A builder of bolting stations for axle and driveshaft plants needs an electric nutrunner: a servo motor with gearhead that is fixed to a machine plate and turns a socket. A typical station tightens six bolts on a 100 mm circle at once, with six identical spindles. The builder buys 300 spindles a year on a frame contract. Plants keep spares, and one fitter must be able to exchange a spindle without calibrating it again.

Each spindle meets an existing plate with a 42 H7 through bore about the bolt's axis. Four M8 screws stand 20 and 75 mm outward of that axis, 22.5 mm to each side. An 8 mm dowel stands 75 mm outward, on the centre line. Sockets have a half-inch square to ISO 1174 and weigh up to 0.5 kg.

Existing controllers supply 200 V three-phase through a MIL-DTL-26482 size 14-12 plug, which also carries resolver and winding-temperature lines. A second cable, with an eight-pole GX16 plug, supplies 15 V and returns a torque signal of 0 to 10 V. The hall is dry, at 10 to 40 °C.

| Need | Target |
|---|---|
| Tightening torque | 150 N m |
| Continuous torque | 50 N m |
| Duty | 4 tightenings a minute, each at most 1 s above 25 N m |
| Free speed | 220 rpm |
| Gap between neighbouring motors, for cables and keys | at least 25 mm |
| Reach outward from the bolt's axis | at most 130 mm |
| Length, connector to end of square | at most 700 mm |
| Mass | at most 10 kg |
| Socket travel, to find and follow the bolt | at least 20 mm |
| Push on the bolt | 20 to 70 N |
| Torque error at 150 N m, whatever the gear friction | at most 3 % |
| Protection | IP40 |
| Works cost | 3,200 euros |

## Design

**Six spindles in a 100 mm circle**

Six bolts on a 100 mm circle stand 50 mm apart. Each spindle owns a 60° sector, whose edges pass 25 mm from its bolt's axis. With a 25 mm gap between motors, a motor in line with the bolt could be only 25 mm wide. A right-angle head would lay motor and reducer outward, over 350 mm against the 130 mm allowed.

So the motor stands parallel to the bolt, further out. A 60 mm square motor needs an offset of at least 54 mm to leave the 25 mm gap. Two equal gears at that distance have a pitch radius of 27 mm, which already overruns the sector. An uneven pair with a 34 mm output gear steps the speed up 2.2 times and loads the reducer with that much more torque.

An idler solves this. Gears of 16, 17 and 17 teeth, module 2, give centres of 33 and 34 mm, 67 mm in all. The head ends in a nose of 21.5 mm radius, with flanks at 30° that run parallel to the sector's edges. Neighbouring heads clear each other by 7 mm and motors by about 38 mm.

**Motor and reduction**

A frameless servo motor set gives 1.45 N m continuously, 5 N m peak and 9,000 rpm. For 220 rpm the ratio must be about 41:1. Two planetary stages of 6.2:1 in the same ring would need suns of 13 teeth, 9 mm across. Three stages of 3.2, 3.2 and 3.75:1 keep the last sun at 24 teeth and 16.8 mm. Its 13.5 mm neck carries 38 N m at 78 MPa.

With the offset gears the ratio is 40.8:1. At an assumed efficiency of 85 %, 150 N m needs 150 / (40.8 × 0.85) = 4.3 N m, or 87 % of the motor's peak. One second at 150 N m and 14 s at up to 25 N m average 46 N m for heating, below the rated 50.

All three stages share one ring of 66 teeth, broached in the gear barrel in one operation. The first two stages use the same planet. Both choices serve the cost aim. The carriers float between bronze spacers, so that the three planets of each stage share the load.

**Forces in the offset head**

The tooth force is 150 N m / 17 mm = 8.8 kN. The idler takes it from both sides, so each of its two needle bearings carries 8.8 kN, with an estimated static safety of about three. Drawn-cup bearings keep the housing slim: 28 mm outside for input and idler, 32 mm for the spindle.

Housing, bearing plate and cover are milled from aluminium 7075. They hold about 600 cm³ of metal. Iron would add 600 × 4.4 g = 2.6 kg, a quarter of the mass limit. Gears are 16MnCr5, case-hardened, with ground journals on which the needles run.

**A socket that waits and follows**

The square drive must slide. A sprung extension ahead of the output gear, with the same spring and spline, would start 90 mm further forward and bring the length to 710 mm. Instead the gear is hollow: the drive slides 25 mm in its splined bore, with the spring behind it. The spline stays fully engaged at both ends of travel.

The spring has 20 coils of 1.5 mm wire at 13 mm mean diameter, a rate of 1.15 N/mm, and is 94 mm long when free. Compressed by 26.5 to 51.5 mm, it pushes with 30 to 59 N. Drive and socket weigh about 7 N: a spring of 18 coils and 88 mm, with 26 N at full reach, would leave 19 N pointing up, 1 N too little. A thrust bearing takes this push past the gear.

The drive is 42CrMo4, hardened through. Its 15 mm neck sees 226 MPa in torsion. The 12.65 mm square sees about 356 MPa before the socket pin's hole raises it. Fatigue at this hole must be worked out before release; too short a life calls for a stronger steel or another way to hold the socket.

**Reading torque past the friction**

Motor current includes the losses of every gear. Gauges at the reducer would still miss the offset gears. A rotating transducer needs slip rings or telemetry. The reaction at the machine plate equals the torque on the bolt whatever the gears lose, and its wires stand still.

The only link between head and mounting plate is therefore a steel torque tube. Its waist is 27 mm outside and 22 mm inside, and carries 69 MPa at 150 N m. Four shear gauges give about 8.6 mV from 10 V. An amplifier with a gain of 202 makes this 1.74 V about a 5 V zero, within the 0 to 10 V asked for.

Ten rounded lobes at each end pass the torque on, and a ring nut clamps each joint. The sleeve over the waist is bonded at one end only, so it carries no torque.

The amplifier sits in a 19 mm thick side box. With it the spindle reaches 67 + 31 + 19 = 117 mm outward. A memory on the board is to hold identity and calibration, so that a spare brings its own. The board's circuit, memory included, isn't in the model yet.

**Making 300 a year**

Castings would need patterns for a few hundred pieces, so housings are milled and round pieces turned from bar. The motor case is the exception: an extrusion gives its grooves and relieved corners, and only bore, ends and screw holes are machined. Two broaches are bought, one for the ring and one for the spline shared by output carrier and spindle. The second and third suns are cut on the carriers of the stages before them, with 10 mm necks where the cutter runs out. That calls for a gear shaper or a small-shank hob.

**Wiring**

Phase, resolver and thermal leads end in keyed sockets at the motor's rear. The receptacle is wired to their plugs beforehand, with slack coiled in the rear cover, so the cover comes off far enough to unplug it. The gauge wires pass through a notch in the tube and a channel in the offset cover into the side box, whose own cable ends in the GX16 plug. Clamped housing faces stay free of anodising, for earthing.

**Assembly and service**

The rear bearings go into the housing first. The three gears are meshed outside it, with washers and bearing plate, and slid in as one set. Spring and drive follow, then the cover with the gauged tube, pushed on against the spring while the drive is turned into its spline. Sleeve, mounting plate and front nut come next. The planetary stages are loaded into the barrel from the rear, the adapter block closes it, and the motor is bolted on.

For service, two M5 jacking holes lift the offset cover. Planet pins have knock-out holes. The M8 grease plugs come out with the barrel in place.

**Check against the brief**

- 150 N m: met by calculation for the motor, at 87 % of motor peak; efficiency to be tested. The life of square and gears stays open.
- 50 N m continuous: not shown. 1.45 × 40.8 × 0.85 = 50.3 N m, with almost no reserve, and an efficiency below 84.5 % would miss it; to be tested. A miss calls for a stronger motor.
- Duty: met by calculation at 46 N m, down to an efficiency of 46 / (1.45 × 40.8) = 78 %; temperature to be tested at 40 °C.
- 220 rpm: met at the motor's full 9,000 rpm, 9,000 / 40.8 = 220.6, with no reserve.
- Motor gap: met, about 38 mm against 25.
- Outward reach: met, 117 mm of 130.
- Length: met, 620 mm of 700 with the drive fully out.
- Mass: met by calculation, about 8.6 kg of 10; to be weighed.
- Travel: met, 25 mm against 20.
- Push: met by calculation with the spindle running free, 30 to 59 N when level. Drive and socket take off or add about 7 N, which leaves at least 1.15 × 26.5 − 7 = 23 N pointing up, and gives at most 1.15 × 51.5 + 7 = 66 N pointing down; to be measured both ways before release. Missed under torque, when friction in the spline holds the drive back. No spring within 70 N overcomes this friction, so the buyer must answer before release: may the push fall below 20 N once the bolt resists, if the socket is deep enough to stay on it? A no would call for a different sliding drive, which would have to be worked out and which the model does not have.
- Torque error: to be tested. A bush and a seal at the nose sit ahead of the gauges, so their drag is read as bolt torque. It must be worked out as a share of the 4.5 N m allowed.
- IP40: to be tested.
- Machine plate, square and connectors: met, made to the given sizes.
- Exchange without calibration: provided for by the pilot and the dowel, but open until the board's memory is designed and the buyer says whether the controllers can read it; to be tested.
- Cost: not costed; quotes must be set against the 3,200 euros before release. The shared ring, common planet, common spline broach, extruded case and absence of castings serve it.

Weak spots remain. Contact stress is high: an estimated 1,500 MPa on the offset gears and up to 1,670 MPa at the last sun's driven end, for the last few teeth of each tightening. Case-hardened flanks endure about 1,500 MPa, so gear life must be worked out for the plants' number of tightenings, then proved on a rig. If it falls short, the gears concerned need wider teeth or relieved tooth ends.

The tube also carries the spindle's weight and feels any pull on the cables, so the controller must zero the reading before each cycle.

Above roughly 5 N m, friction in the spline (5 N m / 8.4 mm × 0.1 = 60 N) exceeds the spring's push. The socket must be deep enough for the bolt's last fraction of a turn. It is chosen for the bolt and is no part of the spindle, so the mounting instructions, which are still to be written, must ask for this depth.

design.py (build123d, millimetres) builds the pieces and their assembly, and ends with product, the parts list, where each made piece names the folder of its shop programs. Its other words: bodies: what moves as one, the first standing still; joins: how the copies of a body hold; joints: a tree, each at 0 in the pose drawn; stops: copies that meet at the end of a range; couples: gears, screws, belts and cables; springs: their two ends; cables: drawn only; order: each copy with the way it comes from, and how far; show: about six seconds of the product at work; stands: false if it is held, hung or bolted down; mounted: what a wall, door or bench holds; yearly: how many are made in a year; spec: the ratings, loads, sizes and flows of such a product; drives: what moves each axis; tools: tool points with their payload. Part 1 of 3:

FILE: design.py
"""Fixtured electric nutrunner with an offset head: 150 N m, 220 rpm.

Servo motor, planetary stages of 3.2, 3.2 and 3.75:1, offset gears of 16, 17 and 17 teeth, torque tube, sprung square drive.
A piece's z runs forward along the tool from its rear end, its x toward the spindle, and its y downward.
"""

import math

from build123d import *


# ---------------------------------------------------------------- fits and threads
FIT = 0.05  # a turned or milled pilot's clearance
CLOSE = 0.02  # a ground shaft's clearance
TIGHT = 0.01  # a shaft's excess in a ball bearing
SNUG = 0.02  # an N7 seat's grip on a ball bearing
CUP_GRIP = 0.03  # an R7 seat's grip on a drawn cup
DOWEL_EXCESS, DOWEL_SLIP = 0.015, 0.03  # an m6 pin, and the hole of the piece that comes off it
PIN_UNDER, RACE_OVER = 0.005, 0.015  # a needle cage's h5 pin and G6 bore: 0.02 of play
SHRINK = 0.08  # the stator's excess in the case, which still grips at 130 C
UNDERCUT_R = 0.6  # at a hardened shoulder
WAIST_R = 2  # in the corners of a neck that carries the torque
PLAY = 0.1  # end play of a planet or carrier, each side
GEAR_PLAY = 0.2  # of an offset gear, each side
SQUEEZE = 0.2  # of a gasket's or an O-ring's thickness
EDGE = 0.3  # lead-in at each turned corner and dowel hole
LEAD_IN = 0.5  # at a milled seat, pocket or pilot
SEAM = 0.4  # broken edge where two housings meet
PITCH = {2: 0.4, 2.5: 0.45, 3: 0.5, 4: 0.7, 5: 0.8, 6: 1, 8: 1.25}
TAP_DRILL = {2: 1.6, 2.5: 2.05, 3: 2.5, 4: 3.3, 5: 4.2, 6: 5, 8: 6.8}
CLEAR = {2: 2.4, 2.5: 2.9, 3: 3.4, 4: 4.5, 5: 5.5, 6: 6.6}
SUNK_HEAD = 2.24  # ISO 10642 head over thread diameter
DRILL_POINT = 140
FINE = 1  # pitch of the large threads
RELIEF = 2.5  # width of a thread's relief

# ---------------------------------------------------------------- outside, rear to front
AXIS_Z = 40
FRAME, FRAME_R = 60, 4
COVER_D, COVER_L, COVER_RIB, COVER_RIB_R, COVER_ROOT_R = 58, 67, 30, 1.5, 4.2
FACET_X, FACET_ANGLE = -14.5, 27
SHIELD_T, SHIELD_ARM, SHIELD_R, NOTCH_R, NOTCH_DEPTH = 9, 40, 3.2, 4, 4.5
CASE_L, CASE_ARM, CASE_SHELL, CASE_R = 129, 37, 61, 0.8
CASE_GROOVES, GROOVE_W = [(11, 2.5), (7, 1)], 2.4  # from the middle of a side, depth
FLANGE_T, BLOCK_L = 7, 51
BARREL_D, BARREL_L, BARREL_FLANGE_T, BARREL_FLANGE_R = 54, 92, 8, 3
HEAD, HOUSING_L, HOUSING_CORNER, NOSE_R, FLANK_ANGLE = 62, 128, 1.5, 21.5, 30
PLATE_T, NECK_L, PLATE_LEFT, PLATE_CORNER = 10, 45, -18, 5
MOUNT_HOLES = [(x, y) for x in (-8, 47) for y in (-22.5, 22.5)]  # M8
MOUNT_PILOT, MOUNT_PILOT_BORE, MOUNT_PILOT_L, MOUNT_DOWEL, MOUNT_DOWEL_D = 42, 37, 4, (-8, 0), 8  # h7 about the spindle, and H7
BOLT_CIRCLE = 70  # of a 60 mm servo flange
TIE_CIRCLE, TIE_ANGLE, TIE_L = 61.2, 60, 140

Y_CASE = -CASE_L
Y_SHIELD = Y_CASE - SHIELD_T
Y_COVER = Y_SHIELD - COVER_L
Y_BARREL = FLANGE_T + BLOCK_L
Y_HOUSING = Y_BARREL + BARREL_L + BARREL_FLANGE_T
Y_OFFSET_COVER = Y_HOUSING + HOUSING_L
Y_NECK = Y_OFFSET_COVER + PLATE_T
Y_PLATE = Y_NECK + NECK_L


def polar(radius, angle):
    return radius * math.cos(math.radians(angle)), radius * math.sin(math.radians(angle))


def length(steps):
    return sum(step[1] for step in steps)


FLANGE_HOLES = [polar(BOLT_CIRCLE / 2, 45 + 90 * k) for k in range(4)]
TIE_HOLES = [polar(TIE_CIRCLE / 2, TIE_ANGLE + 90 * k) for k in range(4)]

# ---------------------------------------------------------------- receptacle: MIL-DTL-26482, size 14-12
RECEPTACLE_X, RECEPTACLE_FLANGE, RECEPTACLE_FLANGE_T, RECEPTACLE_R, RECEPTACLE_PITCH = 7.5, 28.6, 1.6, 2.8, 23
SHELL_D, SHELL_BORE, SHELL_L, TAIL_D, TAIL_L, INSERT_D, INSERT_DEPTH = 22.2, 19.2, 11.3, 20.9, 8, 17.4, 8
STUD_D, STUD_OUT, STUD_Z, STUD_ANGLES = 2, 1.3, 8.5, (-60, 60, 180)
POWER_PINS = [(0, -4.3), (-2.4, 0), (2.4, 0), (0, 4.3)]
SIGNAL_PINS = [(sx * x, sy * y) for sx in (-1, 1) for sy in (-1, 1) for x, y in ((4.6, 5), (6.4, 1.7))]
POWER_PIN_D, SIGNAL_PIN_D, PIN_SETBACK = 1.6, 1, 1.5
RECEPTACLE_SCREWS = [(sx * RECEPTACLE_PITCH / 2, sy * RECEPTACLE_PITCH / 2) for sx in (-1, 1) for sy in (-1, 1)]
GASKET_T, GASKET_SIDE, RECEPTACLE_SCREW = 1, 30.4, 2.5
COVER_WALL, COVER_ROOM_D, COVER_ROOM_X, COVER_BORE_L, TAIL_HOLE, RECEPTACLE_THREAD = 10, 42, 4.5, 40.5, 21.5, 6.5
COVER_SCREW_ANGLES, COVER_SCREW_Y = (-60, 120), (-143, -169.5)

# ---------------------------------------------------------------- keyed connectors inside: width, thickness, corner, socket's height, mated height
PHASE_PLUG, SIGNAL_PLUG = (12, 5.3, 2, 8, 14), (13, 3.6, 0.7, 7, 10)
BOARD_PLUG, GAUGE_PLUG = (13.3, 4.3, 0.7, 4.1, 7.3), (8.3, 4.3, 0.7, 4.1, 7.3)
PLUG_WALL, PLUG_PITCH, SIGNAL_WIRE, POWER_WIRE = 0.6, 1.25, 0.8, 1.5

# ---------------------------------------------------------------- bought bearings and seals: bore, outside, width
B6001, B51100 = (12, 28, 8), (10, 24, 9)
HK2220, HK2520, K5, K7 = (22, 28, 20), (25, 32, 20), (5, 8, 10), (7, 10, 8)
MOTOR_SEAL, SPINDLE_SEAL = (12, 22, 7), (17, 23, 3)
GEAR_WASHER, SPINDLE_WASHER, TOOTHED_WASHER = (22, 32, 1.5), (25, 35, 1.5), (3.2, 6, 0.4)
WAVE_WASHER, WAVE_T, WAVE_GAP = (23, 27.6, 1.7), 0.3, 1.4  # higher than its gap, so that it presses
THRUST_BALL, CUP_WALL = 4.762, 1
LOCK_WASHER = {3: (3.1, 5.6, 0.8), 4: (4.1, 7.6, 0.9), 6: (6.1, 11.8, 1.6)}

# ---------------------------------------------------------------- motor; turned steps are (diameter, length, chamfer)
STATOR_D, STACK_L, STACK_BORE, WINDING_D, WINDING_BORE, END_TURN, COILS = 52, 100, 44, 47, 36, 9, 18
ROTOR_BORE, SLEEVE_IRON_D, MAGNET_D, BAND_D, POLES, POLE_ANGLE, ROTOR_L = 15, 26, 34, 35, 6, 50, 104
KEY, KEY_L, KEY_DEPTH = 5, 25, 3  # DIN 6885
RESOLVER_D, RESOLVER_L, RESOLVER_GAP_D, RESOLVER_BORE = 37, 16, 20, 9.5  # size 15
CASE_VOID, CASE_FRONT_D, CASE_FRONT_L, SPIGOT_L, MOTOR_PILOT = 47.6, 50, 14, 3, 50
CASE_BORE = [(STATOR_D, CASE_L - CASE_FRONT_L), (CASE_FRONT_D, CASE_FRONT_L)]
TUBE_L = 35  # the rear shield's resolver tube
REAR_SHIELD = [(STATOR_D - FIT, TUBE_L), (72, SHIELD_T, 0), (STATOR_D - FIT, SPIGOT_L)]
RESOLVER_SUNK, CLAMP_GAP = 9, 0.3  # the clamp bears on the stator and stands clear of the tube
REAR_SHIELD_BORE = [(RESOLVER_D, RESOLVER_SUNK + RESOLVER_L), (33, 18 - RESOLVER_SUNK), (20, 2.6), (B6001[1], WAVE_GAP + B6001[2] + 1)]
FRONT_SHIELD = [(34, 6), (CASE_FRONT_D - FIT, SPIGOT_L), (82, FLANGE_T, 0), (MOTOR_PILOT - FIT, SPIGOT_L)]
FRONT_SHIELD_BORE = [(B6001[1] - SNUG, B6001[2]), (24, 2), (14, 1.5), (MOTOR_SEAL[1], 7.5)]
ROTOR_SHAFT = [(8, 9.5, 0.9), (RESOLVER_BORE - CLOSE, 13.5), (11.8, 22 - RESOLVER_SUNK), (B6001[0] + TIGHT, 8), (ROTOR_BORE - 0.03, 115), (17, 3), (B6001[0] + TIGHT, 37, 0.5)]
ROTOR_THREAD_RELIEF = (6.2, 7, RELIEF)  # a groove is (diameter, from, width)
SHANK_D, SHANK_IN, SHANK_HOLE_L, CROSS_PIN_D = 7, 14, 15.5, 2.5  # the first sun in the rotor shaft
TUBE_CIRCLE, CLAMP_ANGLES, EARTH_ANGLE, LEAD_HOLE = 44.5, (90, 210, 330), 30, 5
PHASE_HOLE, THERMAL_HOLE = LEAD_HOLES = [polar(TUBE_CIRCLE / 2, a) for a in (0, 270)]
CLAMP_D, CLAMP_EAR, CLAMP_T, CLAMP_THREAD, TUBE_THREAD = 38.6, 7, 2.5, 6, 4.5
CLAMP = [(STATOR_D + 1, CLAMP_T, 0), (RESOLVER_D - 0.1, RESOLVER_SUNK + CLAMP_GAP)]
CLAMP_ROOM = [(30, 0.5), (21, 8.5)]  # over the shaft's end and its nut: diameter, depth
CLAMP_SLOT_R, CLAMP_SLOT_W, CLAMP_SLOT_ANGLES = 14.5, 4, (235, 305)  # the resolver's leads pass here, and a pin turns its stator
CLAMP_HOLES = [polar(TUBE_CIRCLE / 2, a) for a in CLAMP_ANGLES]
EARTH_HOLE = polar(TUBE_CIRCLE / 2, EARTH_ANGLE)
BOND_HOLE, BOND_THREAD = polar(TIE_CIRCLE / 2, 180 - TIE_ANGLE), 8.5  # a screw of its own earths the case
TAG_T, TAG_OUT, TAG_L, TAG_ANGLE = 0.6, 4.6, 8, EARTH_ANGLE + 5

Y_REAR_SHIELD = Y_SHIELD - TUBE_L
Y_RESOLVER = Y_REAR_SHIELD + RESOLVER_SUNK
Y_FRONT_SHIELD = -length(FRONT_SHIELD[:2])
Y_ROTOR_SHAFT = Y_FRONT_SHIELD - length(ROTOR_SHAFT[:6])
Y_REAR_BEARING = Y_ROTOR_SHAFT + length(ROTOR_SHAFT[:3])
Y_STACK = -CASE_FRONT_L - STACK_L
Y_ROTOR = Y_ROTOR_SHAFT + length(ROTOR_SHAFT[:5]) - ROTOR_L
Y_FIRST_SUN = Y_ROTOR_SHAFT + length(ROTOR_SHAFT) - SHANK_IN
KEY_Z = length(ROTOR_SHAFT[:5]) - 20

# ---------------------------------------------------------------- gears: module, teeth, shift, pressure angle, backlash
SUN, OUTPUT_SUN = [(0.7, teeth, -0.2, 20, 0.04) for teeth in (30, 24)]
PLANET, OUTPUT_PLANET = [(0.7, teeth, 0.2, 20, 0.04) for teeth in (18, 21)]
RING = (0.7, 66, 0.2, 20, -0.04)
SPLINE = (0.7, 24, 0, 20, 0.04)
INPUT, IDLER, OUTPUT = [(2, teeth, 0, 25, 0.08) for teeth in (16, 17, 17)]


def tip_d(gear):
    return gear[0] * (gear[1] + 2 + 2 * gear[2])


def root_d(gear):
    return gear[0] * (gear[1] - 2.5 + 2 * gear[2])


def beside_teeth(steps, k):
    """The undercuts in the journals on both sides of a step: diameter, and z of their middle."""
    return [(steps[k - 1][0], length(steps[:k]) - UNDERCUT_R), (steps[k + 1][0], length(steps[: k + 1]) + UNDERCUT_R)]


def centres(a, b):
    return a[0] * (a[1] + b[1]) / 2


STAGE_RATIO, OUTPUT_RATIO = [1 + RING[1] / sun[1] for sun in (SUN, OUTPUT_SUN)]
RATIO = STAGE_RATIO**2 * OUTPUT_RATIO * OUTPUT[1] / INPUT[1]
PLANET_ANGLES = (90, 210, 330)
PLANET_PLACES, OUTPUT_PLACES = [[polar(centres(*pair), a) for a in PLANET_ANGLES] for pair in ((SUN, PLANET), (OUTPUT_SUN, OUTPUT_PLANET))]
IDLER_X = centres(INPUT, IDLER)
SPINDLE_X = IDLER_X + centres(IDLER, OUTPUT)
GEAR_X = (0, IDLER_X, SPINDLE_X)
# inner teeth: gear, bore, root diameter, phase, height of the root's rounding
RING_TEETH = (RING, 45.3, 48.2, 180 / RING[1], 0.15)
SPLINE_SOCKET = ((*SPLINE[:4], -0.04), 15.6, 18.7, 0, 0.15)

# ---------------------------------------------------------------- planetary reducer, inside
# The carriers float between spacers, so that their three planets share the load.
BARREL_PILOT, HOUSING_PILOT, HOUSING_PILOT_L, BLOCK_THREAD_DEPTH = 48.5, 52, 4, 11
BLOCK = [(1.5 * FRAME, BLOCK_L, 0), (BARREL_PILOT - FIT, SPIGOT_L, LEAD_IN)]
BLOCK_BORE = [(MOTOR_PILOT, 4), (44, 41), (26, 9)]
LUG_D, LUG_L, LUG_FLATS, LUG_CIRCLE, LUG_THREAD = 63, 9.5, 54.4, 56, 5.7  # inside the line of the flange screws' key
LUG_HOLES = [polar(LUG_CIRCLE / 2, 45 + 90 * k) for k in range(4)]
BLOCK_COUNTERBORE = (7.8, 11.5)
BLOCK_DOWEL, BLOCK_DOWEL_D, BLOCK_DOWEL_L = polar(27.2, 31), 3, 8
BARREL = [(LUG_D, BARREL_L), (86, BARREL_FLANGE_T, 0), (HOUSING_PILOT - FIT, HOUSING_PILOT_L)]
BARREL_WAIST = (BARREL_D, LUG_L, BARREL_L - LUG_L)
BARREL_BORE = [(BARREL_PILOT, SPIGOT_L + 0.2), (RING_TEETH[1], length(BARREL) - SPIGOT_L - 0.2)]
BARREL_DOWEL, BARREL_DOWEL_L, BARREL_DOWEL_IN, BARREL_DOWEL_DEPTH = (26.5, 15.5), 12, 4, 5
SCALLOP_R = 4.5  # in the flange: the idler's grease plug comes out past it
CAGE_D, CHEEK, WINDOW_W, WINDOW_R, WINDOW_FLOOR = 44.8, 8, 23, 3, 4
PIN_SUNK, PIN_GRIP, NECK_RUN_OUT = 0.3, 0.015, 10
# A cage: length, window's length, room for its sun, pins' places, needle cage, pin's length, knock-out hole
CAGE = (26.5, 11, 23, PLANET_PLACES, K5, 24, 3)
OUTPUT_CAGE = (41.5, 25, 19, OUTPUT_PLACES, K7, 38, 4)
SPACER_BORE, SPACER_T = 30, 1.5
SUN_L, OUTPUT_SUN_L = [SPACER_T + CHEEK + cage[1] + 0.5 for cage in (CAGE, OUTPUT_CAGE)]  # with its neck
FIRST_CARRIER = [(CAGE_D, CAGE[0]), (tip_d(SUN), SUN_L, LEAD_IN)]
SECOND_CARRIER = [(CAGE_D, CAGE[0]), (tip_d(OUTPUT_SUN), OUTPUT_SUN_L, LEAD_IN)]
FIRST_NECK, SECOND_NECK = [(d, CAGE[0], NECK_RUN_OUT) for d in (17.5, 13.5)]
OUTPUT_CARRIER = [(CAGE_D, OUTPUT_CAGE[0]), (24, 11.5, LEAD_IN)]
SUN_DEPTH, OUTPUT_SUN_DEPTH = [CHEEK + cage[1] + 1 for cage in (CAGE, OUTPUT_CAGE)]
OUTPUT_CARRIER_BORE = [(OUTPUT_CAGE[2], OUTPUT_SUN_DEPTH), (SPLINE_SOCKET[1], length(OUTPUT_CARRIER) - OUTPUT_SUN_DEPTH, 1)]
FIRST_SUN = [(SHANK_D - CLOSE, SHANK_IN), (12, 42), (tip_d(SUN), 12, LEAD_IN)]
SUN_UNDERCUT, HUB_UNDERCUT = (FIRST_SUN[1][0], length(FIRST_SUN[:2]) - UNDERCUT_R), (OUTPUT_CARRIER[1][0], OUTPUT_CAGE[0] + UNDERCUT_R)
PLANET_BLANK, OUTPUT_PLANET_BLANK = [[(tip_d(gear), cage[1] - 2 * PLAY)] for gear, cage in ((PLANET, CAGE), (OUTPUT_PLANET, OUTPUT_CAGE))]

Y_FIRST_CARRIER = Y_BARREL + SPIGOT_L + SPACER_T + PLAY
Y_SECOND_CARRIER, Y_OUTPUT_CARRIER = [Y_FIRST_CARRIER + k * (CAGE[0] + SPACER_T + 2 * PLAY) for k in (1, 2)]

# ---------------------------------------------------------------- offset head, inside
GEAR_ROOM_R, GEAR_ROOM_L, BEARING_PLATE_T, NUT_STEP_X, NUT_STEP_Z, SLIDE_HOLE = 19.4, 52, 31, 47.5, 22, 22
GEAR_W = GEAR_ROOM_L - 2 * (GEAR_WASHER[2] + GEAR_PLAY)
JOURNAL, SPINDLE_JOURNAL = [(cup[0] - TIGHT, cup[2] + GEAR_WASHER[2] + GEAR_PLAY, LEAD_IN) for cup in (HK2220, HK2520)]
CUP_SETBACK, HUB_ROOM, PILOT_DEPTH = 0.5, 25, HOUSING_PILOT_L + 0.2
CUP_SEATS, CUP_DEPTH = [cup[1] - CUP_GRIP for cup in (HK2220, HK2220, HK2520)], HK2220[2] + CUP_SETBACK  # each cup is pressed down to its floor
THRUST_RECESS, THRUST_DEPTH = B51100[1] + 0.1, CUP_DEPTH + B51100[2] + 2
PLUG_DEPTH, PLUG_SETBACK, FLANGE_THREAD_DEPTH, COVER_THREAD_DEPTH = 13, 3, 14, 12
OFFSET_SCREWS = [(x, y) for x in (-23, 14, 50) for y in (-25.5, 25.5)]
BEARING_PLATE_SCREWS = [(IDLER_X / 2, y) for y in (-13, 13)]
DOWELS, DOWEL_D, DOWEL_L, DOWEL_DEPTH = [(-25, -12), (32, 26)], 5, 16, 8
JACKING_HOLES = [(x, -y) for x, y in DOWELS]  # M5
SPLINE_L, SPLINE_NECK_D = 18, 15
INPUT_GEAR = [(tip_d(SPLINE), SPLINE_L + NECK_RUN_OUT, 1), JOURNAL, (tip_d(INPUT), GEAR_W, LEAD_IN), JOURNAL]
INPUT_NECK = (SPLINE_NECK_D, SPLINE_L - WAIST_R, NECK_RUN_OUT + WAIST_R)
IDLER_GEAR = [JOURNAL, (tip_d(IDLER), GEAR_W, LEAD_IN), JOURNAL]
IDLER_BORE = [(12, length(IDLER_GEAR), 1)]  # leads grease to the front bearing
SPINDLE = [SPINDLE_JOURNAL, (tip_d(OUTPUT), GEAR_W, LEAD_IN), SPINDLE_JOURNAL]
SPINDLE_BORE = [(19, length(SPINDLE) - 50, LEAD_IN), (SPLINE_SOCKET[1], 50, 1)]
INPUT_UNDERCUTS, IDLER_UNDERCUTS, SPINDLE_UNDERCUTS = beside_teeth(INPUT_GEAR, 2), beside_teeth(IDLER_GEAR, 1), beside_teeth(SPINDLE, 1)

Y_BEARING_PLATE = Y_OFFSET_COVER - BEARING_PLATE_T
Y_FLOOR = Y_BEARING_PLATE - GEAR_ROOM_L
Y_JOURNALS = Y_FLOOR + GEAR_WASHER[2] + GEAR_PLAY - JOURNAL[1]
Y_THRUST = Y_FLOOR - THRUST_DEPTH

# ---------------------------------------------------------------- torque tube, under the sleeve
NUT_THREAD, NUT_D, NUT_T, NUT_SLOT, NUT_SLOT_DEPTH = 28, 36, 8, 5, 2
RING_NUT, RING_NUT_BORE = [(NUT_D, NUT_T, 0.5)], [(NUT_THREAD, NUT_T, 0.2)]
NUT_SLOTS = [polar((NUT_D + NUT_SLOT) / 2 - NUT_SLOT_DEPTH, 45 + 90 * k) for k in range(4)]  # for a pin spanner
LOBES, LOBE_D, LOBE_ROOT_D, LOBE_R, LOBE_L, COLLAR_D = 10, 35, 29, 2.8, 8, 38
TUBE_END = [(NUT_THREAD, 10.5, 0.7), (LOBE_D + 0.4, LOBE_L, 1.2)]
TORQUE_TUBE = [*TUBE_END, (COLLAR_D - 0.04, 20), (COLLAR_D - 0.6, NECK_L - 20), *TUBE_END[::-1]]
TORQUE_TUBE_BORE = [(22, 62.5, LEAD_IN), (20, 16, EDGE), (SPINDLE_SEAL[1], SPINDLE_SEAL[2] + CUP_SETBACK)]
COLLAR_Z = length(TUBE_END)
WAIST = (27, COLLAR_Z + 7, 30)  # the gauged wall: 69 MPa at 150 N m
O_RING, O_RING_GROOVE = (35.5, 1.5), (35.5, COLLAR_Z + 40, 2.1)
TUBE_RELIEFS = [(NUT_THREAD - 1.4, z, RELIEF) for z in (TUBE_END[0][1] - RELIEF, length(TORQUE_TUBE[:5]))]
LEAD_R, LEAD_WAY, CHANNEL_DEPTH, NOTCH_W, NOTCH_FLOOR = 17.5, 3, 4, 6, 15.5
GAUGE_W, GAUGE_L, GAUGE_T = 5, 8, 0.2
SLEEVE, SLEEVE_BORE = [(2 * NOSE_R, NECK_L - 0.5)], [(COLLAR_D, NECK_L - 0.5, 0.5)]
BUSH_GRIP, BUSH_OVER = 0.06, 0.08  # the bush's excess in the tube, and its bore's before pressing closes it
NOSE_BUSH = [(21.8, 2, 0.1), (TORQUE_TUBE_BORE[1][0] + BUSH_GRIP, 15.5, LEAD_IN)]  # its flange lies flat on the tube's shoulder, and stops the slide
NOSE_BUSH_BORE = [(SPINDLE_SEAL[0] + BUSH_OVER, length(NOSE_BUSH), LEAD_IN)]
Y_TUBE = Y_NECK - COLLAR_Z
Y_BUSH = Y_TUBE + TORQUE_TUBE_BORE[0][1] - NOSE_BUSH[0][1]

# ---------------------------------------------------------------- sliding drive, beyond the plate
# It gives way while the socket finds the hexagon, and follows the bolt down with 30 to 59 N.
STROKE, SLIDE_SPLINE_L = 25, 22
SQUARE, SQUARE_L, SQUARE_ROOT_R, SQUARE_TIP_D, SQUARE_PIN = 12.65, 15.5, 1, 11, 8  # ISO 1174 half-inch drive; length and pin from the shoulder
SLIDE_SHANK = (SPINDLE_SEAL[0] - CLOSE, 23 + STROKE + SQUARE_L, (SPINDLE_SEAL[0] - SQUARE_TIP_D) / 2)
SLIDE = [(tip_d(SPLINE), SLIDE_SPLINE_L, 1), (21, 64), SLIDE_SHANK]
SLIDE_NECK = (SPLINE_NECK_D, SLIDE_SPLINE_L - WAIST_R, SLIDE[1][1] + WAIST_R - 3)  # it leaves a collar, which stops on the nose bush
SLIDE_UNDERCUT = beside_teeth(SLIDE, 1)[1]
Y_SLIDE = Y_BUSH - length(SLIDE[:2])
SEAT_SPIGOT_L, SEAT_T = 3, 4
Y_SLIDE_SPRING = Y_THRUST + B51100[2] + SEAT_T
SLIDE_SPRING_D, SLIDE_SPRING_WIRE, SLIDE_SPRING_COILS, SLIDE_SPRING_L, SLIDE_SPRING_FREE = 14.5, 1.5, 20, Y_SLIDE - Y_SLIDE_SPRING, 94
SPRING_SEAT = [(B51100[0] - FIT, SEAT_SPIGOT_L, LEAD_IN), (SPINDLE_BORE[0][0] - 0.2, SEAT_T, LEAD_IN), (11, SLIDE_SPRING_L - STROKE, 1)]  # its pin ends the stroke
# The pin's straight shank locks the socket; it is pushed in with 8 N to fit or free one.
PIN_WALL, PIN_OUT, PIN_TRAVEL, PIN_MOUTH, PIN_HOLE = 1.5, 1.6, 1.9, 3.1, 4
SPRING_D, SPRING_WIRE, SPRING_COILS, SPRING_L, SPRING_FREE = 3.6, 0.45, 5, 6, 7.5
SOCKET_PIN = [(2.4, SPRING_L - PIN_TRAVEL, 0.2), (PIN_HOLE - 0.15, 1, 0), (PIN_MOUTH - 0.15, PIN_WALL + PIN_OUT, 0.9)]
SPRING_X = SQUARE / 2 - PIN_WALL - SOCKET_PIN[1][1] - SPRING_L
PIN_PLUG_GRIP = 0.02  # the plug's excess in the ground hole, which goes oval as the square twists
PIN_PLUG = [(PIN_HOLE + PIN_PLUG_GRIP, SQUARE / 2 + SPRING_X, 0.2)]  # pressed flush with the flat, it sets the spring's length
SOCKET_PIN_Z = length(SLIDE) - SQUARE_L + SQUARE_PIN

# ---------------------------------------------------------------- side box: its x is up, its y forward, its z outward
BOX_H, BOX_L, BOX_T, BOX_R, Y_BOX = 55, 41, 19, 1, 273.5
BOX_ROOM_H, BOX_ROOM_L, BOX_ROOM_R, BOX_FLOOR, BOX_LEDGE, BOX_WELL = 48, 34, 3.2, 3.5, 5, 34
LID_H, LID_T, LID_POCKET, LID_SCREW_Z, LID_SCREW_Y = 50, 6.5, (36, 30, 5), 15.7, (-11.5, 11.5)
BOX_SCREWS, BOX_THREAD, LID_THREAD = [(x, -4) for x in (-10, 10)], 8, 4.4
BOARD_H, BOARD_L, BOARD_T, BOARD_Y, BOARD_R = 47, 23, 1.6, -1, 2
BOARD_HOLES, BOARD_HOLE_D = [(x, 0) for x in (-20.2, 20.2)], 2.7
BOX_LEAD_Y = Y_OFFSET_COVER + CHANNEL_DEPTH / 2 - Y_BOX
GLAND_X, GLAND_Z, GLAND_THREAD, GLAND_D, GLAND_L, GLAND_RIBS, CABLE_D = 6, 9, 10, 14, 54, 6, 6
BOARD_SOCKET, GAUGE_SOCKET = (GLAND_X, -7.4), (0, 8)  # on the board, opening toward the lid
BOX_O_RING, BOX_LEAD_HOLE, GROMMET_BORE = (6, 1.5), 4, 2.2  # round the gauge wires
BOX_SEAT_D, BOX_SEAT_DEPTH = BOX_O_RING[0] + 2 * BOX_O_RING[1], BOX_O_RING[1] * (1 - SQUEEZE)
BOX_WALL = (BOX_L - BOX_ROOM_L) / 2
BOX_STEPS = [(LID_H, BOX_T - LID_T), (BOX_ROOM_H, BOX_LEDGE), (BOX_WELL, BOX_FLOOR)]  # height of the room, its floor
PLUG_L, PLUG_D, PLUG_AT, PLUG_HEADING = 39, 19, (204, 104, 10.2), 145  # GX16
BAG_AT = (190, 82, 0)
BAG = [(0, 5, 19, 13, 27), (5, -1, 22, 8, 29), (14, -10, 26, 0, 30), (24, -17, 29, 0, 28), (33, -26, 26, 0, 28), (43, -29, 14, 0, 26), (53, -28, -3, 2, 20)]  # y, x from and to, z from and to


# ================================================================ sketches and cutters
def contour(steps, inside=False):
    """Radius and z along a row of turned steps, with a chamfer on each corner that stands proud."""
    points, z, way = [], 0, 1 if inside else -1
    for k, (d, long, *own) in enumerate(steps):
        for end, other, along in ((z, k - 1, 1), (z + long, k + 1, -1)):
            rise = (steps[other][0] - d) / 2 * way if 0 <= other < len(steps) else d / 2
            size = max(min(own[0] if own else EDGE, rise), 0)
            points += [(d / 2 + way * size, end), (d / 2, end + along * size)][::along]
        z += long
    return [p for k, p in enumerate(points) if k == 0 or math.dist(p, points[k - 1]) > 1e-6]


def section(outside, bore=None, grooves=(), bore_grooves=(), waists=(), undercuts=()):
    """Half the lengthwise section of a turned piece."""
    with BuildSketch(Plane.XZ) as half:
        inner = contour(bore, True) if bore else [(0, 0), (0, length(outside))]
        Polygon(*contour(outside), *inner[::-1], align=None)
        for d, z, wide in grooves:
            with Locations((d / 2, z)):
                Rectangle(d, wide, align=Align.MIN, mode=Mode.SUBTRACT)
        for d, z, wide in bore_grooves:
            with Locations((0, z)):
                Rectangle(d / 2, wide, align=Align.MIN, mode=Mode.SUBTRACT)
        for d, z, wide in waists:
            with Locations((d / 2, z)):
                RectangleRounded(d, wide, WAIST_R, align=Align.MIN, mode=Mode.SUBTRACT)
        for d, z in undercuts:
            with Locations((d / 2, z)):
                Circle(UNDERCUT_R, mode=Mode.SUBTRACT)
    return half.sketch


def cutter(*steps, point=True):
    """What a hole takes away below z = 0; its steps are (diameter, depth)."""
    points, top = [(0, 0)], 0
    for d, depth in steps:
        points += [(d / 2, -top), (d / 2, -depth)]
        top = depth
    with BuildPart() as hole:
        with BuildSketch(Plane.XZ):
            Polygon(*points, (0, -top - point * d / 2 / math.tan(math.radians(DRILL_POINT / 2))), align=None)
        revolve(axis=Axis.Z)
    return hole.part


def drilled_depth(d, depth):
    return depth + 3 * PITCH[d]


def tapped(d, depth):
    return cutter((d, depth), (TAP_DRILL[d], drilled_depth(d, depth)))


def seat(d, depth, lead=LEAD_IN, point=False):
    """A hole that takes a bearing, pilot or pin: a lead-in at its mouth, and a floor to stop on."""
    with BuildPart() as hole:
        with BuildSketch(Plane.XZ):
            tip = depth + point * d / 2 / math.tan(math.radians(DRILL_POINT / 2))
            Polygon((0, 0), (d / 2 + lead, 0), (d / 2, -lead), (d / 2, -depth), (0, -tip), align=None)
        revolve(axis=Axis.Z)
    return hole.part


def facing(point, way):
    """The place on a face that looks this way."""
    return Plane(point, z_dir=way).location


def radial(radius, angle, z):
    return facing((*polar(radius, angle), z), (*polar(1, angle), 0))


def flank(gear, low, high, count=6):
    """Radius and angle from the tooth's middle, along an involute flank between two diameters."""
    module, teeth, shift, pressure, backlash = gear
    pressure, pitch_r = math.radians(pressure), module * teeth / 2
    base = pitch_r * math.cos(pressure)
    at_base = (module * (math.pi / 2 + 2 * shift * math.tan(pressure)) - backlash) / (2 * pitch_r) + math.tan(pressure) - pressure
    first, last = [math.sqrt(max((d / 2 / base) ** 2 - 1, 0)) for d in (low, high)]
    rolls = [math.sqrt(first**2 + (last**2 - first**2) * (k / (count - 1)) ** 1.5) for k in range(count)]
    return [(base * math.hypot(1, roll), math.degrees(at_base - roll + math.atan(roll))) for roll in rolls]


def toothed(gear, low, high, phase=0, crown=0):
    """The outline of a spur gear between two diameters; a tooth points along the phase angle, and its crown is rounded."""
    side, step = flank(gear, low, high - 2 * crown), 360 / gear[1]
    foot = side[0][1]
    with BuildLine() as tooth:
        for way in (-1, 1):
            Spline(*[polar(r, way * a) for r, a in side])
            if side[0][0] > low / 2 + 1e-6:
                Line(polar(low / 2, way * foot), polar(side[0][0], way * foot))
        ThreePointArc(*[polar(high / 2 - crown * abs(k), k * side[-1][1]) for k in (-1, 0, 1)])
        ThreePointArc(*[polar(low / 2, a) for a in (foot, step / 2, step - foot)])
    edges = [edge.rotate(Axis.Z, phase + k * step) for k in range(gear[1]) for edge in tooth.edges()]
    return Face(Wire(edges))


def tooth_gaps(gear, z):
    """What the hob takes from a blank, as a sketch at z."""
    with BuildSketch(Plane.XY.offset(z)) as gaps:
        Circle(tip_d(gear) / 2 + 1)
        add(toothed(gear, root_d(gear), tip_d(gear) + 0.1), mode=Mode.SUBTRACT)
    return gaps.sketch


def square_outline(side=FRAME, radius=FRAME_R):
    with BuildSketch() as outline:
        RectangleRounded(side, side, radius)
    return outline.sketch


def lobes(grow=0, x=0):
    """The lobed spline that takes the reaction torque: its flanks stand too steep to wedge, and it has no corner."""
    step = 180 / LOBES
    tip, root = Vector(LOBE_D / 2 - LOBE_R, 0), Vector(*polar(LOBE_ROOT_D / 2 + LOBE_R, step))
    meet = tip + (root - tip).normalized() * (LOBE_R + grow)
    r, a, floor = meet.length, math.degrees(math.atan2(meet.Y, meet.X)), root.length - (root - meet).length
    with BuildSketch() as outline:
        with BuildLine():
            for turn in [2 * step * k for k in range(LOBES)]:
                ThreePointArc(polar(r, turn - a), polar(LOBE_D / 2 + grow, turn), polar(r, turn + a))
                ThreePointArc(polar(r, turn + a), polar(floor, turn + step), polar(r, turn + 2 * step - a))
        make_face()
    return Pos(x, 0) * outline.sketch


def barrel_outline():
    with BuildSketch() as outline:
        RectangleRounded(HEAD, HEAD, BARREL_FLANGE_R)
        with Locations((IDLER_X, 0)):
            Circle(SCALLOP_R, mode=Mode.SUBTRACT)
    return outline.sketch


def clamp_outline():
    with BuildSketch() as outline:
        Circle(CLAMP_D / 2)
        with PolarLocations(TUBE_CIRCLE / 4, len(CLAMP_ANGLES), CLAMP_ANGLES[0]):
            SlotCenterToCenter(TUBE_CIRCLE / 2, CLAMP_EAR)
        fillet(outline.vertices().filter_by(lambda v: abs(math.hypot(v.X, v.Y) - CLAMP_D / 2) < 0.01 and abs(v.Y) > 1), 2.2)
    return outline.sketch


def cover_outline():
    with BuildSketch() as outline:
        Circle(COVER_D / 2)
        Rectangle(COVER_D / 2 + PLAY, COVER_RIB, align=(Align.MIN, Align.CENTER))
        corners = outline.vertices().filter_by(lambda v: v.X > 0).group_by(Axis.X)
        fillet(corners[0], COVER_ROOT_R)
        fillet(outline.vertices().group_by(Axis.X)[-1], COVER_RIB_R)
    return outline.sketch


def shield_outline():
    with BuildSketch() as outline:
        Rectangle(FRAME, SHIELD_ARM)
        Rectangle(SHIELD_ARM, FRAME)
        fillet(outline.vertices(), SHIELD_R)
    return outline.sketch


def case_outline():
    """The extrusion: four grooved sides, and corners that clear the flange screws."""
    with BuildSketch() as outline:
        Circle(CASE_SHELL / 2)
        Rectangle(FRAME - 4, FRAME - 4, mode=Mode.INTERSECT)
        Rectangle(FRAME, CASE_ARM)
        Rectangle(CASE_ARM, FRAME)
        fillet(outline.vertices().filter_by(lambda v: math.hypot(v.X, v.Y) > CASE_SHELL / 2 + 1), CASE_R)
        for off, depth in CASE_GROOVES:
            with PolarLocations(FRAME / 2, 4):
                with Locations((0, -off), (0, off)):
                    RectangleRounded(2 * depth, GROOVE_W, CASE_R / 2, mode=Mode.SUBTRACT)
    return outline.sketch


def head_outline(left=-HEAD / 2, corner=HOUSING_CORNER):
    """Square on the motor's side, tapering to a round nose about the spindle."""
    dx, dy = polar(NOSE_R, 90 - FLANK_ANGLE)
    knee = SPINDLE_X + dx - (HEAD / 2 - dy) / math.tan(math.radians(FLANK_ANGLE))
    upper = [(SPINDLE_X + dx, dy), (knee, HEAD / 2), (left + corner, HEAD / 2), (left, HEAD / 2 - corner)]
    with BuildSketch() as outline:
        with BuildLine():
            Polyline(*upper, *[(x, -y) for x, y in upper[::-1]])
            ThreePointArc((SPINDLE_X + dx, -dy), (SPINDLE_X + NOSE_R, 0), upper[0])
        make_face()
    return outline.sketch


def gear_room(less=0):
    """The pocket round the three offset gears."""
    with BuildSketch() as room:
        SlotCenterPoint((SPINDLE_X / 2, 0), (SPINDLE_X, 0), 2 * (GEAR_ROOM_R - less))
    return room.sketch


def end_edges(part, ends=(0, -1)):
    faces = part.faces().filter_by(Plane.XY).sort_by(Axis.Z)
    return [edge for end in ends for edge in faces[end].outer_wire().edges()]


def mouth_edges(part, end):
    """Round the largest opening in an end face."""
    face = part.faces().filter_by(Plane.XY).sort_by(Axis.Z)[end]
    return max(face.inner_wires(), key=lambda wire: wire.length).edges()


def window(angle, long):
    """A carrier's window, as a sketch on its floor."""
    floor = Plane((*polar(WINDOW_FLOOR, angle), CHEEK + long / 2), x_dir=(*polar(1, angle + 90), 0), z_dir=(*polar(1, angle), 0))
    with BuildSketch(floor) as opening:
        RectangleRounded(WINDOW_W, long, WINDOW_R)
    return opening.sketch


def pin_seat(cage):
    """A planet pin's hole: diameter, depth."""
    return cage[4][0] - PIN_UNDER - PIN_GRIP, cage[5] + PIN_SUNK


def turned(outside, bore=None):
    with BuildPart() as piece:
        revolve(section(outside, bore), Axis.Z)
    return piece.part


def ring(bore, outside, width, edge=0):
    return turned([(outside, width, edge)], [(bore, width, edge)])


# ================================================================ motor
def make_rear_cover():
    with BuildPart() as cover:
        extrude(cover_outline(), COVER_L)
        split(bisect_by=Plane((FACET_X, 0, 0), z_dir=(math.cos(math.radians(FACET_ANGLE)), 0, math.sin(math.radians(FACET_ANGLE)))))
        with Locations((0, 0, COVER_L)):
            Hole(STATOR_D / 2, COVER_BORE_L)
        with Locations((COVER_ROOM_X, 0, COVER_L)):
            Hole(COVER_ROOM_D / 2, COVER_L - COVER_WALL)
        with Locations((RECEPTACLE_X, 0)):
            Hole(TAIL_HOLE / 2, COVER_WALL)
            with Locations(*[facing((*p, 0), (0, 0, -1)) for p in RECEPTACLE_SCREWS]):  # blind, so that they don't pass the gasket by
                add(tapped(RECEPTACLE_SCREW, RECEPTACLE_THREAD), mode=Mode.SUBTRACT)
        with Locations(*[radial(COVER_D / 2, a, y - Y_COVER) for a in COVER_SCREW_ANGLES for y in COVER_SCREW_Y]):
            CounterSinkHole(CLEAR[2.5] / 2, SUNK_HEAD * 2.5 / 2, 4, 90)
    return cover.part


def make_rear_shield():
    with BuildPart() as shield:
        revolve(section(REAR_SHIELD, REAR_SHIELD_BORE), Axis.Z)
        extrude(shield_outline(), length(REAR_SHIELD), mode=Mode.INTERSECT)
        with BuildSketch(Plane.XY.offset(TUBE_L)):  # notches for the heads of the tie bolts and the bonding screw
            with Locations(*[tuple(c + math.copysign(FRAME / 4 - NOTCH_R, c) for c in p) for p in (*TIE_HOLES, BOND_HOLE)]):
                RectangleRounded(FRAME / 2, FRAME / 2, NOTCH_R)
        extrude(amount=NOTCH_DEPTH, mode=Mode.SUBTRACT)
        with Locations(*TIE_HOLES, BOND_HOLE):
            Hole(CLEAR[3] / 2)
        with Locations(*LEAD_HOLES):
            Hole(LEAD_HOLE / 2)
        with Locations(*[facing((*p, 0), (0, 0, -1)) for p in (*CLAMP_HOLES, EARTH_HOLE)]):
            add(tapped(3, CLAMP_THREAD), mode=Mode.SUBTRACT)
        with Locations(*[radial(STATOR_D / 2, a, y - Y_REAR_SHIELD) for a in COVER_SCREW_ANGLES for y in COVER_SCREW_Y]):
            add(tapped(2.5, TUBE_THREAD), mode=Mode.SUBTRACT)
    return shield.part


def make_motor_case():
    with BuildPart() as case:
        extrude(case_outline(), CASE_L)
        revolve(section([(2 * FRAME, CASE_L, 0)], CASE_BORE), Axis.Z, mode=Mode.INTERSECT)
        with Locations(*TIE_HOLES):
            Hole(CLEAR[3] / 2)
        with Locations(facing((*BOND_HOLE, 0), (0, 0, -1))):
            add(tapped(3, BOND_THREAD), mode=Mode.SUBTRACT)
    return case.part


def make_front_shield():
    with BuildPart() as shield:
        revolve(section(FRONT_SHIELD, FRONT_SHIELD_BORE), Axis.Z)
        extrude(square_outline(), length(FRONT_SHIELD), mode=Mode.INTERSECT)
        with Locations(*FLANGE_HOLES):
            Hole(CLEAR[4] / 2)
        with Locations(*TIE_HOLES):
            Hole(3 / 2)
    return shield.part


def make_rotor_shaft():
    top = length(ROTOR_SHAFT)
    with BuildPart() as shaft:
        revolve(section(ROTOR_SHAFT, grooves=[ROTOR_THREAD_RELIEF]), Axis.Z)
        with Locations((0, 0, top)):
            add(cutter((SHANK_D, SHANK_HOLE_L)), mode=Mode.SUBTRACT)
        with Locations(radial(0, 0, top - SHANK_IN / 2)):
            Hole(CROSS_PIN_D / 2, B6001[0])
        with BuildSketch(Plane.YZ.offset(ROTOR_BORE / 2 - KEY_DEPTH)):
            with Locations((0, KEY_Z)):
                SlotOverall(KEY_L, KEY, rotation=90)
        extrude(amount=KEY, mode=Mode.SUBTRACT)
    return shaft.part


def make_resolver_clamp():
    """It is closed over the shaft's end, so that no lead can reach what turns."""
    top, (first, last) = length(CLAMP), CLAMP_SLOT_ANGLES
    with BuildPart() as clamp:
        revolve(section(CLAMP), Axis.Z)
        extrude(clamp_outline(), top, mode=Mode.INTERSECT)
        with Locations((0, 0, top)):
            add(cutter(*CLAMP_ROOM, point=False), mode=Mode.SUBTRACT)
        with BuildSketch():
            SlotArc(Edge.make_circle(CLAMP_SLOT_R, start_angle=first, end_angle=last), CLAMP_SLOT_W)
        extrude(amount=top, mode=Mode.SUBTRACT)
        with Locations(*CLAMP_HOLES):
            Hole(CLEAR[3] / 2)
    return clamp.part


def make_receptacle_gasket():
    with BuildPart() as gasket:
        with BuildSketch():
            RectangleRounded(GASKET_SIDE, GASKET_SIDE, RECEPTACLE_R + 0.9)
            Circle(TAIL_HOLE / 2, mode=Mode.SUBTRACT)
            with Locations(*RECEPTACLE_SCREWS):
                Circle(CLEAR[RECEPTACLE_SCREW] / 2, mode=Mode.SUBTRACT)
        extrude(amount=GASKET_T)
    return gasket.part


# ================================================================ planetary reducer
def make_adapter_block():
    with BuildPart() as block:
        extrude(square_outline(), BLOCK_L)
        chamfer(end_edges(block), SEAM)
        with Locations((0, 0, BLOCK_L)):
            Cylinder(BARREL_D / 2, SPIGOT_L, align=(Align.CENTER, Align.CENTER, Align.MIN))
        revolve(section(BLOCK, BLOCK_BORE), Axis.Z, mode=Mode.INTERSECT)
        with Locations(*[facing((*p, 0), (0, 0, -1)) for p in FLANGE_HOLES]):
            add(tapped(4, BLOCK_THREAD_DEPTH), mode=Mode.SUBTRACT)
        with Locations(*[facing((*p, 0), (0, 0, -1)) for p in LUG_HOLES]):
            CounterBoreHole(CLEAR[4] / 2, BLOCK_COUNTERBORE[0] / 2, BLOCK_COUNTERBORE[1], BLOCK_L)
        with Locations((*BLOCK_DOWEL, BLOCK_L)):
            add(seat(BLOCK_DOWEL_D, BLOCK_DOWEL_L / 2, EDGE), mode=Mode.SUBTRACT)
    return block.part


def make_gear_barrel():
    """The ring gear of all three stages is broached in it and case-hardened. The block is bolted to four lugs at its rear."""
    with BuildPart() as barrel:
        revolve(section(BARREL, BARREL_BORE, waists=[BARREL_WAIST]), Axis.Z)
        with BuildSketch():
            Circle(LUG_D)
            Rectangle(LUG_FLATS, LUG_FLATS, mode=Mode.SUBTRACT)
        extrude(amount=LUG_L + WAIST_R, mode=Mode.SUBTRACT)
        extrude(barrel_outline(), length(BARREL), mode=Mode.INTERSECT)
        with Locations(*FLANGE_HOLES):
            Hole(CLEAR[6] / 2)
        with Locations((*BARREL_DOWEL, length(BARREL[:2]))):
            add(seat(DOWEL_D + DOWEL_SLIP, BARREL_DOWEL_DEPTH, EDGE, True), mode=Mode.SUBTRACT)
        with Locations(*[facing((*p, 0), (0, 0, -1)) for p in LUG_HOLES]):
            add(tapped(4, LUG_THREAD), mode=Mode.SUBTRACT)
        with Locations(facing((*BLOCK_DOWEL, 0), (0, 0, -1))):
            add(seat(BLOCK_DOWEL_D + 2 * DOWEL_SLIP, BLOCK_DOWEL_L / 2 + 1, EDGE, True), mode=Mode.SUBTRACT)
        extrude(toothed(*RING_TEETH), length(BARREL), dir=(0, 0, 1), mode=Mode.SUBTRACT)
    return barrel.part


def make_first_sun():
    with BuildPart() as sun:
        revolve(section(FIRST_SUN, undercuts=[SUN_UNDERCUT]), Axis.Z)
        extrude(tooth_gaps(SUN, length(FIRST_SUN[:2])), FIRST_SUN[2][1], mode=Mode.SUBTRACT)
        with Locations(radial(0, 0, SHANK_IN / 2)):
            Hole(CROSS_PIN_D / 2, SHANK_D)
    return sun.part


def planet(gear, steps, cage):
    with BuildPart() as wheel:
        revolve(section(steps, [(cage[1] + RACE_OVER, length(steps))]), Axis.Z)
        extrude(tooth_gaps(gear, 0), length(steps), mode=Mode.SUBTRACT)
    return wheel.part


def make_first_planet():
    """The second stage's planet is the same."""
    return planet(PLANET, PLANET_BLANK, K5)


def make_output_planet():
    return planet(OUTPUT_PLANET, OUTPUT_PLANET_BLANK, K7)


def carrier(half, cage):
    """The planets run between its hardened cheeks. Each pin stops on a shoulder, and is knocked out through the hole behind it."""
    long, opening, _, places, _, _, knock_out = cage
    with BuildPart() as body:
        revolve(half, Axis.Z)
        for angle in PLANET_ANGLES:
            extrude(window(angle, opening), CAGE_D / 2, mode=Mode.SUBTRACT)
        with Locations(*[facing((*p, 0), (0, 0, -1)) for p in places]):
            add(seat(*pin_seat(cage), EDGE), mode=Mode.SUBTRACT)
            Hole(knock_out / 2, long)
    return body.part


def sun_carrier(steps, neck, sun):
    """The next stage's sun is cut on it."""
    with BuildPart() as body:
        add(carrier(section(steps, waists=[neck]), CAGE))
        with Locations(facing((0, 0, 0), (0, 0, -1))):
            add(seat(CAGE[2], SUN_DEPTH, EDGE), mode=Mode.SUBTRACT)
        extrude(tooth_gaps(sun, sum(neck[1:]) - WAIST_R), steps[1][1], mode=Mode.SUBTRACT)
    return body.part


def make_first_carrier():
    return sun_carrier(FIRST_CARRIER, FIRST_NECK, SUN)


def make_second_carrier():
    return sun_carrier(SECOND_CARRIER, SECOND_NECK, OUTPUT_SUN)


def make_output_carrier():
    with BuildPart() as body:
        add(carrier(section(OUTPUT_CARRIER, OUTPUT_CARRIER_BORE, undercuts=[HUB_UNDERCUT]), OUTPUT_CAGE))
        extrude(toothed(*SPLINE_SOCKET), length(OUTPUT_CARRIER), dir=(0, 0, 1), mode=Mode.SUBTRACT)
    return body.part


def make_carrier_spacer():
    """The tips of the ring gear centre it."""
    return ring(SPACER_BORE, CAGE_D, SPACER_T)

# ================================================================ offset head
def make_offset_housing():
    floor = Y_FLOOR - Y_HOUSING
    with BuildPart() as housing:
        extrude(head_outline(), HOUSING_L)
        chamfer(end_edges(housing, [0]), SEAM)  # the cover's joint stays flush under the box's O-ring
        extrude(Pos(0, 0, floor) * gear_room(), HOUSING_L, mode=Mode.SUBTRACT)
        chamfer(mouth_edges(housing, -1), LEAD_IN)
        for x, d in zip(GEAR_X, CUP_SEATS):
            with Locations((x, 0, floor)):
                add(seat(d, CUP_DEPTH), mode=Mode.SUBTRACT)
        with Locations((SPINDLE_X, 0, floor - CUP_DEPTH)):
            add(seat(THRUST_RECESS, THRUST_DEPTH - CUP_DEPTH), mode=Mode.SUBTRACT)
        with Locations(facing((0, 0, 0), (0, 0, -1))):
            add(seat(HOUSING_PILOT, PILOT_DEPTH), mode=Mode.SUBTRACT)
            Hole(HUB_ROOM / 2, floor)
        with Locations(*[facing((x, 0, 0), (0, 0, -1)) for x in GEAR_X[1:]]):  # grease ways, plugged
            add(cutter((8, PLUG_DEPTH), (TAP_DRILL[8], floor)), mode=Mode.SUBTRACT)
        with Locations(*[facing((*p, 0), (0, 0, -1)) for p in FLANGE_HOLES]):
            add(tapped(6, FLANGE_THREAD_DEPTH), mode=Mode.SUBTRACT)
        with Locations(*[(*p, HOUSING_L) for p in OFFSET_SCREWS]):
            add(tapped(5, COVER_THREAD_DEPTH), mode=Mode.SUBTRACT)
        with Locations(*[Pos(*p, HOUSING_L) for p in DOWELS], facing((*BARREL_DOWEL, 0), (0, 0, -1))):
            add(seat(DOWEL_D, DOWEL_DEPTH, EDGE), mode=Mode.SUBTRACT)
        with Locations(*[facing((-HEAD / 2, -up, Y_BOX + on - Y_HOUSING), (-1, 0, 0)) for up, on in BOX_SCREWS]):
            add(tapped(3, BOX_THREAD), mode=Mode.SUBTRACT)
    return housing.part


def make_input_gear():
    with BuildPart() as gear:
        revolve(section(INPUT_GEAR, waists=[INPUT_NECK], undercuts=INPUT_UNDERCUTS), Axis.Z)
        extrude(tooth_gaps(SPLINE, 0), SPLINE_L, mode=Mode.SUBTRACT)
        extrude(tooth_gaps(INPUT, length(INPUT_GEAR[:2])), GEAR_W, mode=Mode.SUBTRACT)
    return gear.part


def make_idler_gear():
    with BuildPart() as gear:
        revolve(section(IDLER_GEAR, IDLER_BORE, undercuts=IDLER_UNDERCUTS), Axis.Z)
        extrude(tooth_gaps(IDLER, JOURNAL[1]), GEAR_W, mode=Mode.SUBTRACT)
    return gear.part


def make_spindle():
    """The output gear: the sliding drive runs in its splined bore."""
    with BuildPart() as spindle:
        revolve(section(SPINDLE, SPINDLE_BORE, undercuts=SPINDLE_UNDERCUTS), Axis.Z)
        extrude(tooth_gaps(OUTPUT, SPINDLE_JOURNAL[1]), GEAR_W, mode=Mode.SUBTRACT)
        extrude(toothed(*SPLINE_SOCKET), length(SPINDLE), dir=(0, 0, 1), mode=Mode.SUBTRACT)
    return spindle.part


def make_sliding_drive():
    with BuildPart() as drive:
        revolve(section(SLIDE, waists=[SLIDE_NECK], undercuts=[SLIDE_UNDERCUT]), Axis.Z)
        extrude(tooth_gaps(SPLINE, 0), SLIDE_SPLINE_L, mode=Mode.SUBTRACT)
        for side in (Plane.XZ, Plane.YZ):
            with BuildSketch(side):
                with Locations(*[(way * SQUARE, length(SLIDE)) for way in (-1, 1)]):
                    RectangleRounded(SQUARE, 2 * SQUARE_L, SQUARE_ROOT_R)
            extrude(amount=SQUARE, both=True, mode=Mode.SUBTRACT)
        with Locations(radial(SQUARE / 2, 180, SOCKET_PIN_Z)):
            add(cutter((PIN_HOLE, SQUARE - PIN_WALL), (PIN_MOUTH, SQUARE + 1)), mode=Mode.SUBTRACT)
    return drive.part


def make_spring_seat():
    """It takes the feed force to the thrust bearing, past the gear."""
    return turned(SPRING_SEAT)


def make_slide_spring():
    return ring(SLIDE_SPRING_D - 2 * SLIDE_SPRING_WIRE, SLIDE_SPRING_D, SLIDE_SPRING_L)


def make_nose_bush():
    return turned(NOSE_BUSH, NOSE_BUSH_BORE)


def make_socket_pin():
    return turned(SOCKET_PIN)


def make_socket_pin_plug():
    return turned(PIN_PLUG)


def make_socket_spring():
    return ring(SPRING_D - 2 * SPRING_WIRE, SPRING_D, SPRING_L)


def make_bearing_plate():
    """The gear room alone locates it; two screws in clearance holes draw it against the cover."""
    with BuildPart() as plate:
        extrude(gear_room(FIT / 2), BEARING_PLATE_T)
        chamfer(end_edges(plate, [0]), LEAD_IN)
        with Locations((NUT_STEP_X, 0, NUT_STEP_Z)):  # room for the rear ring nut
            Box(HEAD, HEAD, HEAD, align=(Align.MIN, Align.CENTER, Align.MIN), mode=Mode.SUBTRACT)
        for x, d in zip(GEAR_X, CUP_SEATS):
            with Locations(facing((x, 0, 0), (0, 0, -1))):
                add(seat(d, CUP_DEPTH), mode=Mode.SUBTRACT)
        with Locations((SPINDLE_X, 0)):
            Hole(SLIDE_HOLE / 2)
        with Locations(*[(*p, BEARING_PLATE_T) for p in BEARING_PLATE_SCREWS]):
            add(tapped(5, COVER_THREAD_DEPTH), mode=Mode.SUBTRACT)
    return plate.part


def make_offset_cover():
    with BuildPart() as cover:
        extrude(head_outline(), PLATE_T)
        chamfer(end_edges(cover, [-1]), SEAM)
        extrude(lobes(0, SPINDLE_X), PLATE_T, mode=Mode.SUBTRACT)
        chamfer(mouth_edges(cover, -1), EDGE)
        with BuildSketch():  # the gauge wires' channel to the side box
            SlotCenterPoint((0, 0), (SPINDLE_X - LEAD_R, 0), LEAD_WAY)
        extrude(amount=CHANNEL_DEPTH, mode=Mode.SUBTRACT)
        with Locations((SPINDLE_X - LEAD_R, 0)):
            Hole(LEAD_WAY / 2)
        with Locations(*OFFSET_SCREWS, *BEARING_PLATE_SCREWS):
            Hole(CLEAR[5] / 2)
        with Locations(*JACKING_HOLES):
            Hole(5 / 2)
        with Locations(*[facing((*p, 0), (0, 0, -1)) for p in DOWELS]):
            add(seat(DOWEL_D + DOWEL_SLIP, PLATE_T, EDGE), mode=Mode.SUBTRACT)
    return cover.part


def make_torque_tube():
    with BuildPart() as tube:
        revolve(section(TORQUE_TUBE, TORQUE_TUBE_BORE, [*TUBE_RELIEFS, O_RING_GROOVE], waists=[WAIST]), Axis.Z)
        for z in (COLLAR_Z - LOBE_L, COLLAR_Z + NECK_L):
            with BuildSketch(Plane.XY.offset(z)):
                Circle(COLLAR_D)
                add(lobes(-FIT / 2), mode=Mode.SUBTRACT)
            extrude(amount=LOBE_L, mode=Mode.SUBTRACT)
        with Locations((-NOTCH_FLOOR, 0)):  # the gauge wires' notch through one lobe and the rear collar
            Box(NOTCH_W, NOTCH_W, WAIST[1] + WAIST_R, align=(Align.MAX, Align.CENTER, Align.MIN), mode=Mode.SUBTRACT)
    return tube.part


def make_ring_nut():
    with BuildPart() as nut:
        revolve(section(RING_NUT, RING_NUT_BORE), Axis.Z)
        with Locations(*NUT_SLOTS):
            Hole(NUT_SLOT / 2)
    return nut.part


def make_sleeve():
    return turned(SLEEVE, SLEEVE_BORE)


def make_mounting_plate():
    with BuildPart() as plate:
        extrude(head_outline(PLATE_LEFT, PLATE_CORNER), PLATE_T)
        chamfer(end_edges(plate, [0]), SEAM)
        extrude(lobes(0, SPINDLE_X), PLATE_T, mode=Mode.SUBTRACT)
        chamfer(mouth_edges(plate, 0), EDGE)
        with Locations((SPINDLE_X, 0, PLATE_T)):  # the pilot, round the ring nut
            add(turned([(MOUNT_PILOT - CLOSE, MOUNT_PILOT_L, 0)], [(MOUNT_PILOT_BORE, MOUNT_PILOT_L, 0)]))
        chamfer(end_edges(plate, [-1]), LEAD_IN)
        with Locations(*MOUNT_HOLES):
            Hole(8 / 2)
        with Locations((*MOUNT_DOWEL, PLATE_T)):
            add(seat(MOUNT_DOWEL_D, PLATE_T), mode=Mode.SUBTRACT)
    return plate.part


# ================================================================ side box
def make_side_box():
    with BuildPart() as box:
        with BuildSketch():
            RectangleRounded(BOX_H, BOX_L, BOX_R)
        extrude(amount=BOX_T)
        for high, floor in BOX_STEPS:
            with BuildSketch(Plane.XY.offset(floor)):
                RectangleRounded(high, BOX_ROOM_L, BOX_ROOM_R)
            extrude(amount=BOX_T, mode=Mode.SUBTRACT)
        with Locations(*[(*p, BOX_FLOOR) for p in BOX_SCREWS]):
            CounterSinkHole(CLEAR[3] / 2, SUNK_HEAD * 3 / 2, BOX_FLOOR, 90)
        with Locations(*[(x, y + BOARD_Y) for x, y in BOARD_HOLES]):
            Hole(2.5 / 2, BOX_LEDGE)
        with Locations((0, BOX_LEAD_Y)):
            Hole(BOX_LEAD_HOLE / 2, BOX_FLOOR)
            Hole(BOX_SEAT_D / 2, BOX_SEAT_DEPTH)
        with Locations(*[facing((way * BOX_H / 2, y, LID_SCREW_Z), (way, 0, 0)) for way in (-1, 1) for y in LID_SCREW_Y]):
            CounterSinkHole(CLEAR[2] / 2, SUNK_HEAD * 2 / 2, 4, 90)
        with Locations(facing((GLAND_X, -BOX_L / 2, GLAND_Z), (0, -1, 0))):
            Hole(GLAND_THREAD / 2, BOX_WALL + 0.1)
    return box.part


def make_box_lid():
    with BuildPart() as lid:
        with BuildSketch():
            RectangleRounded(LID_H - PLAY, BOX_ROOM_L - PLAY, BOX_ROOM_R)
        extrude(amount=LID_T)
        with BuildSketch():
            RectangleRounded(*LID_POCKET[:2], BOX_ROOM_R)
        extrude(amount=LID_POCKET[2], mode=Mode.SUBTRACT)
        with Locations(*[facing((way * (LID_H - PLAY) / 2, y, LID_SCREW_Z - BOX_T + LID_T), (way, 0, 0)) for way in (-1, 1) for y in LID_SCREW_Y]):
            add(tapped(2, LID_THREAD), mode=Mode.SUBTRACT)
    return lid.part
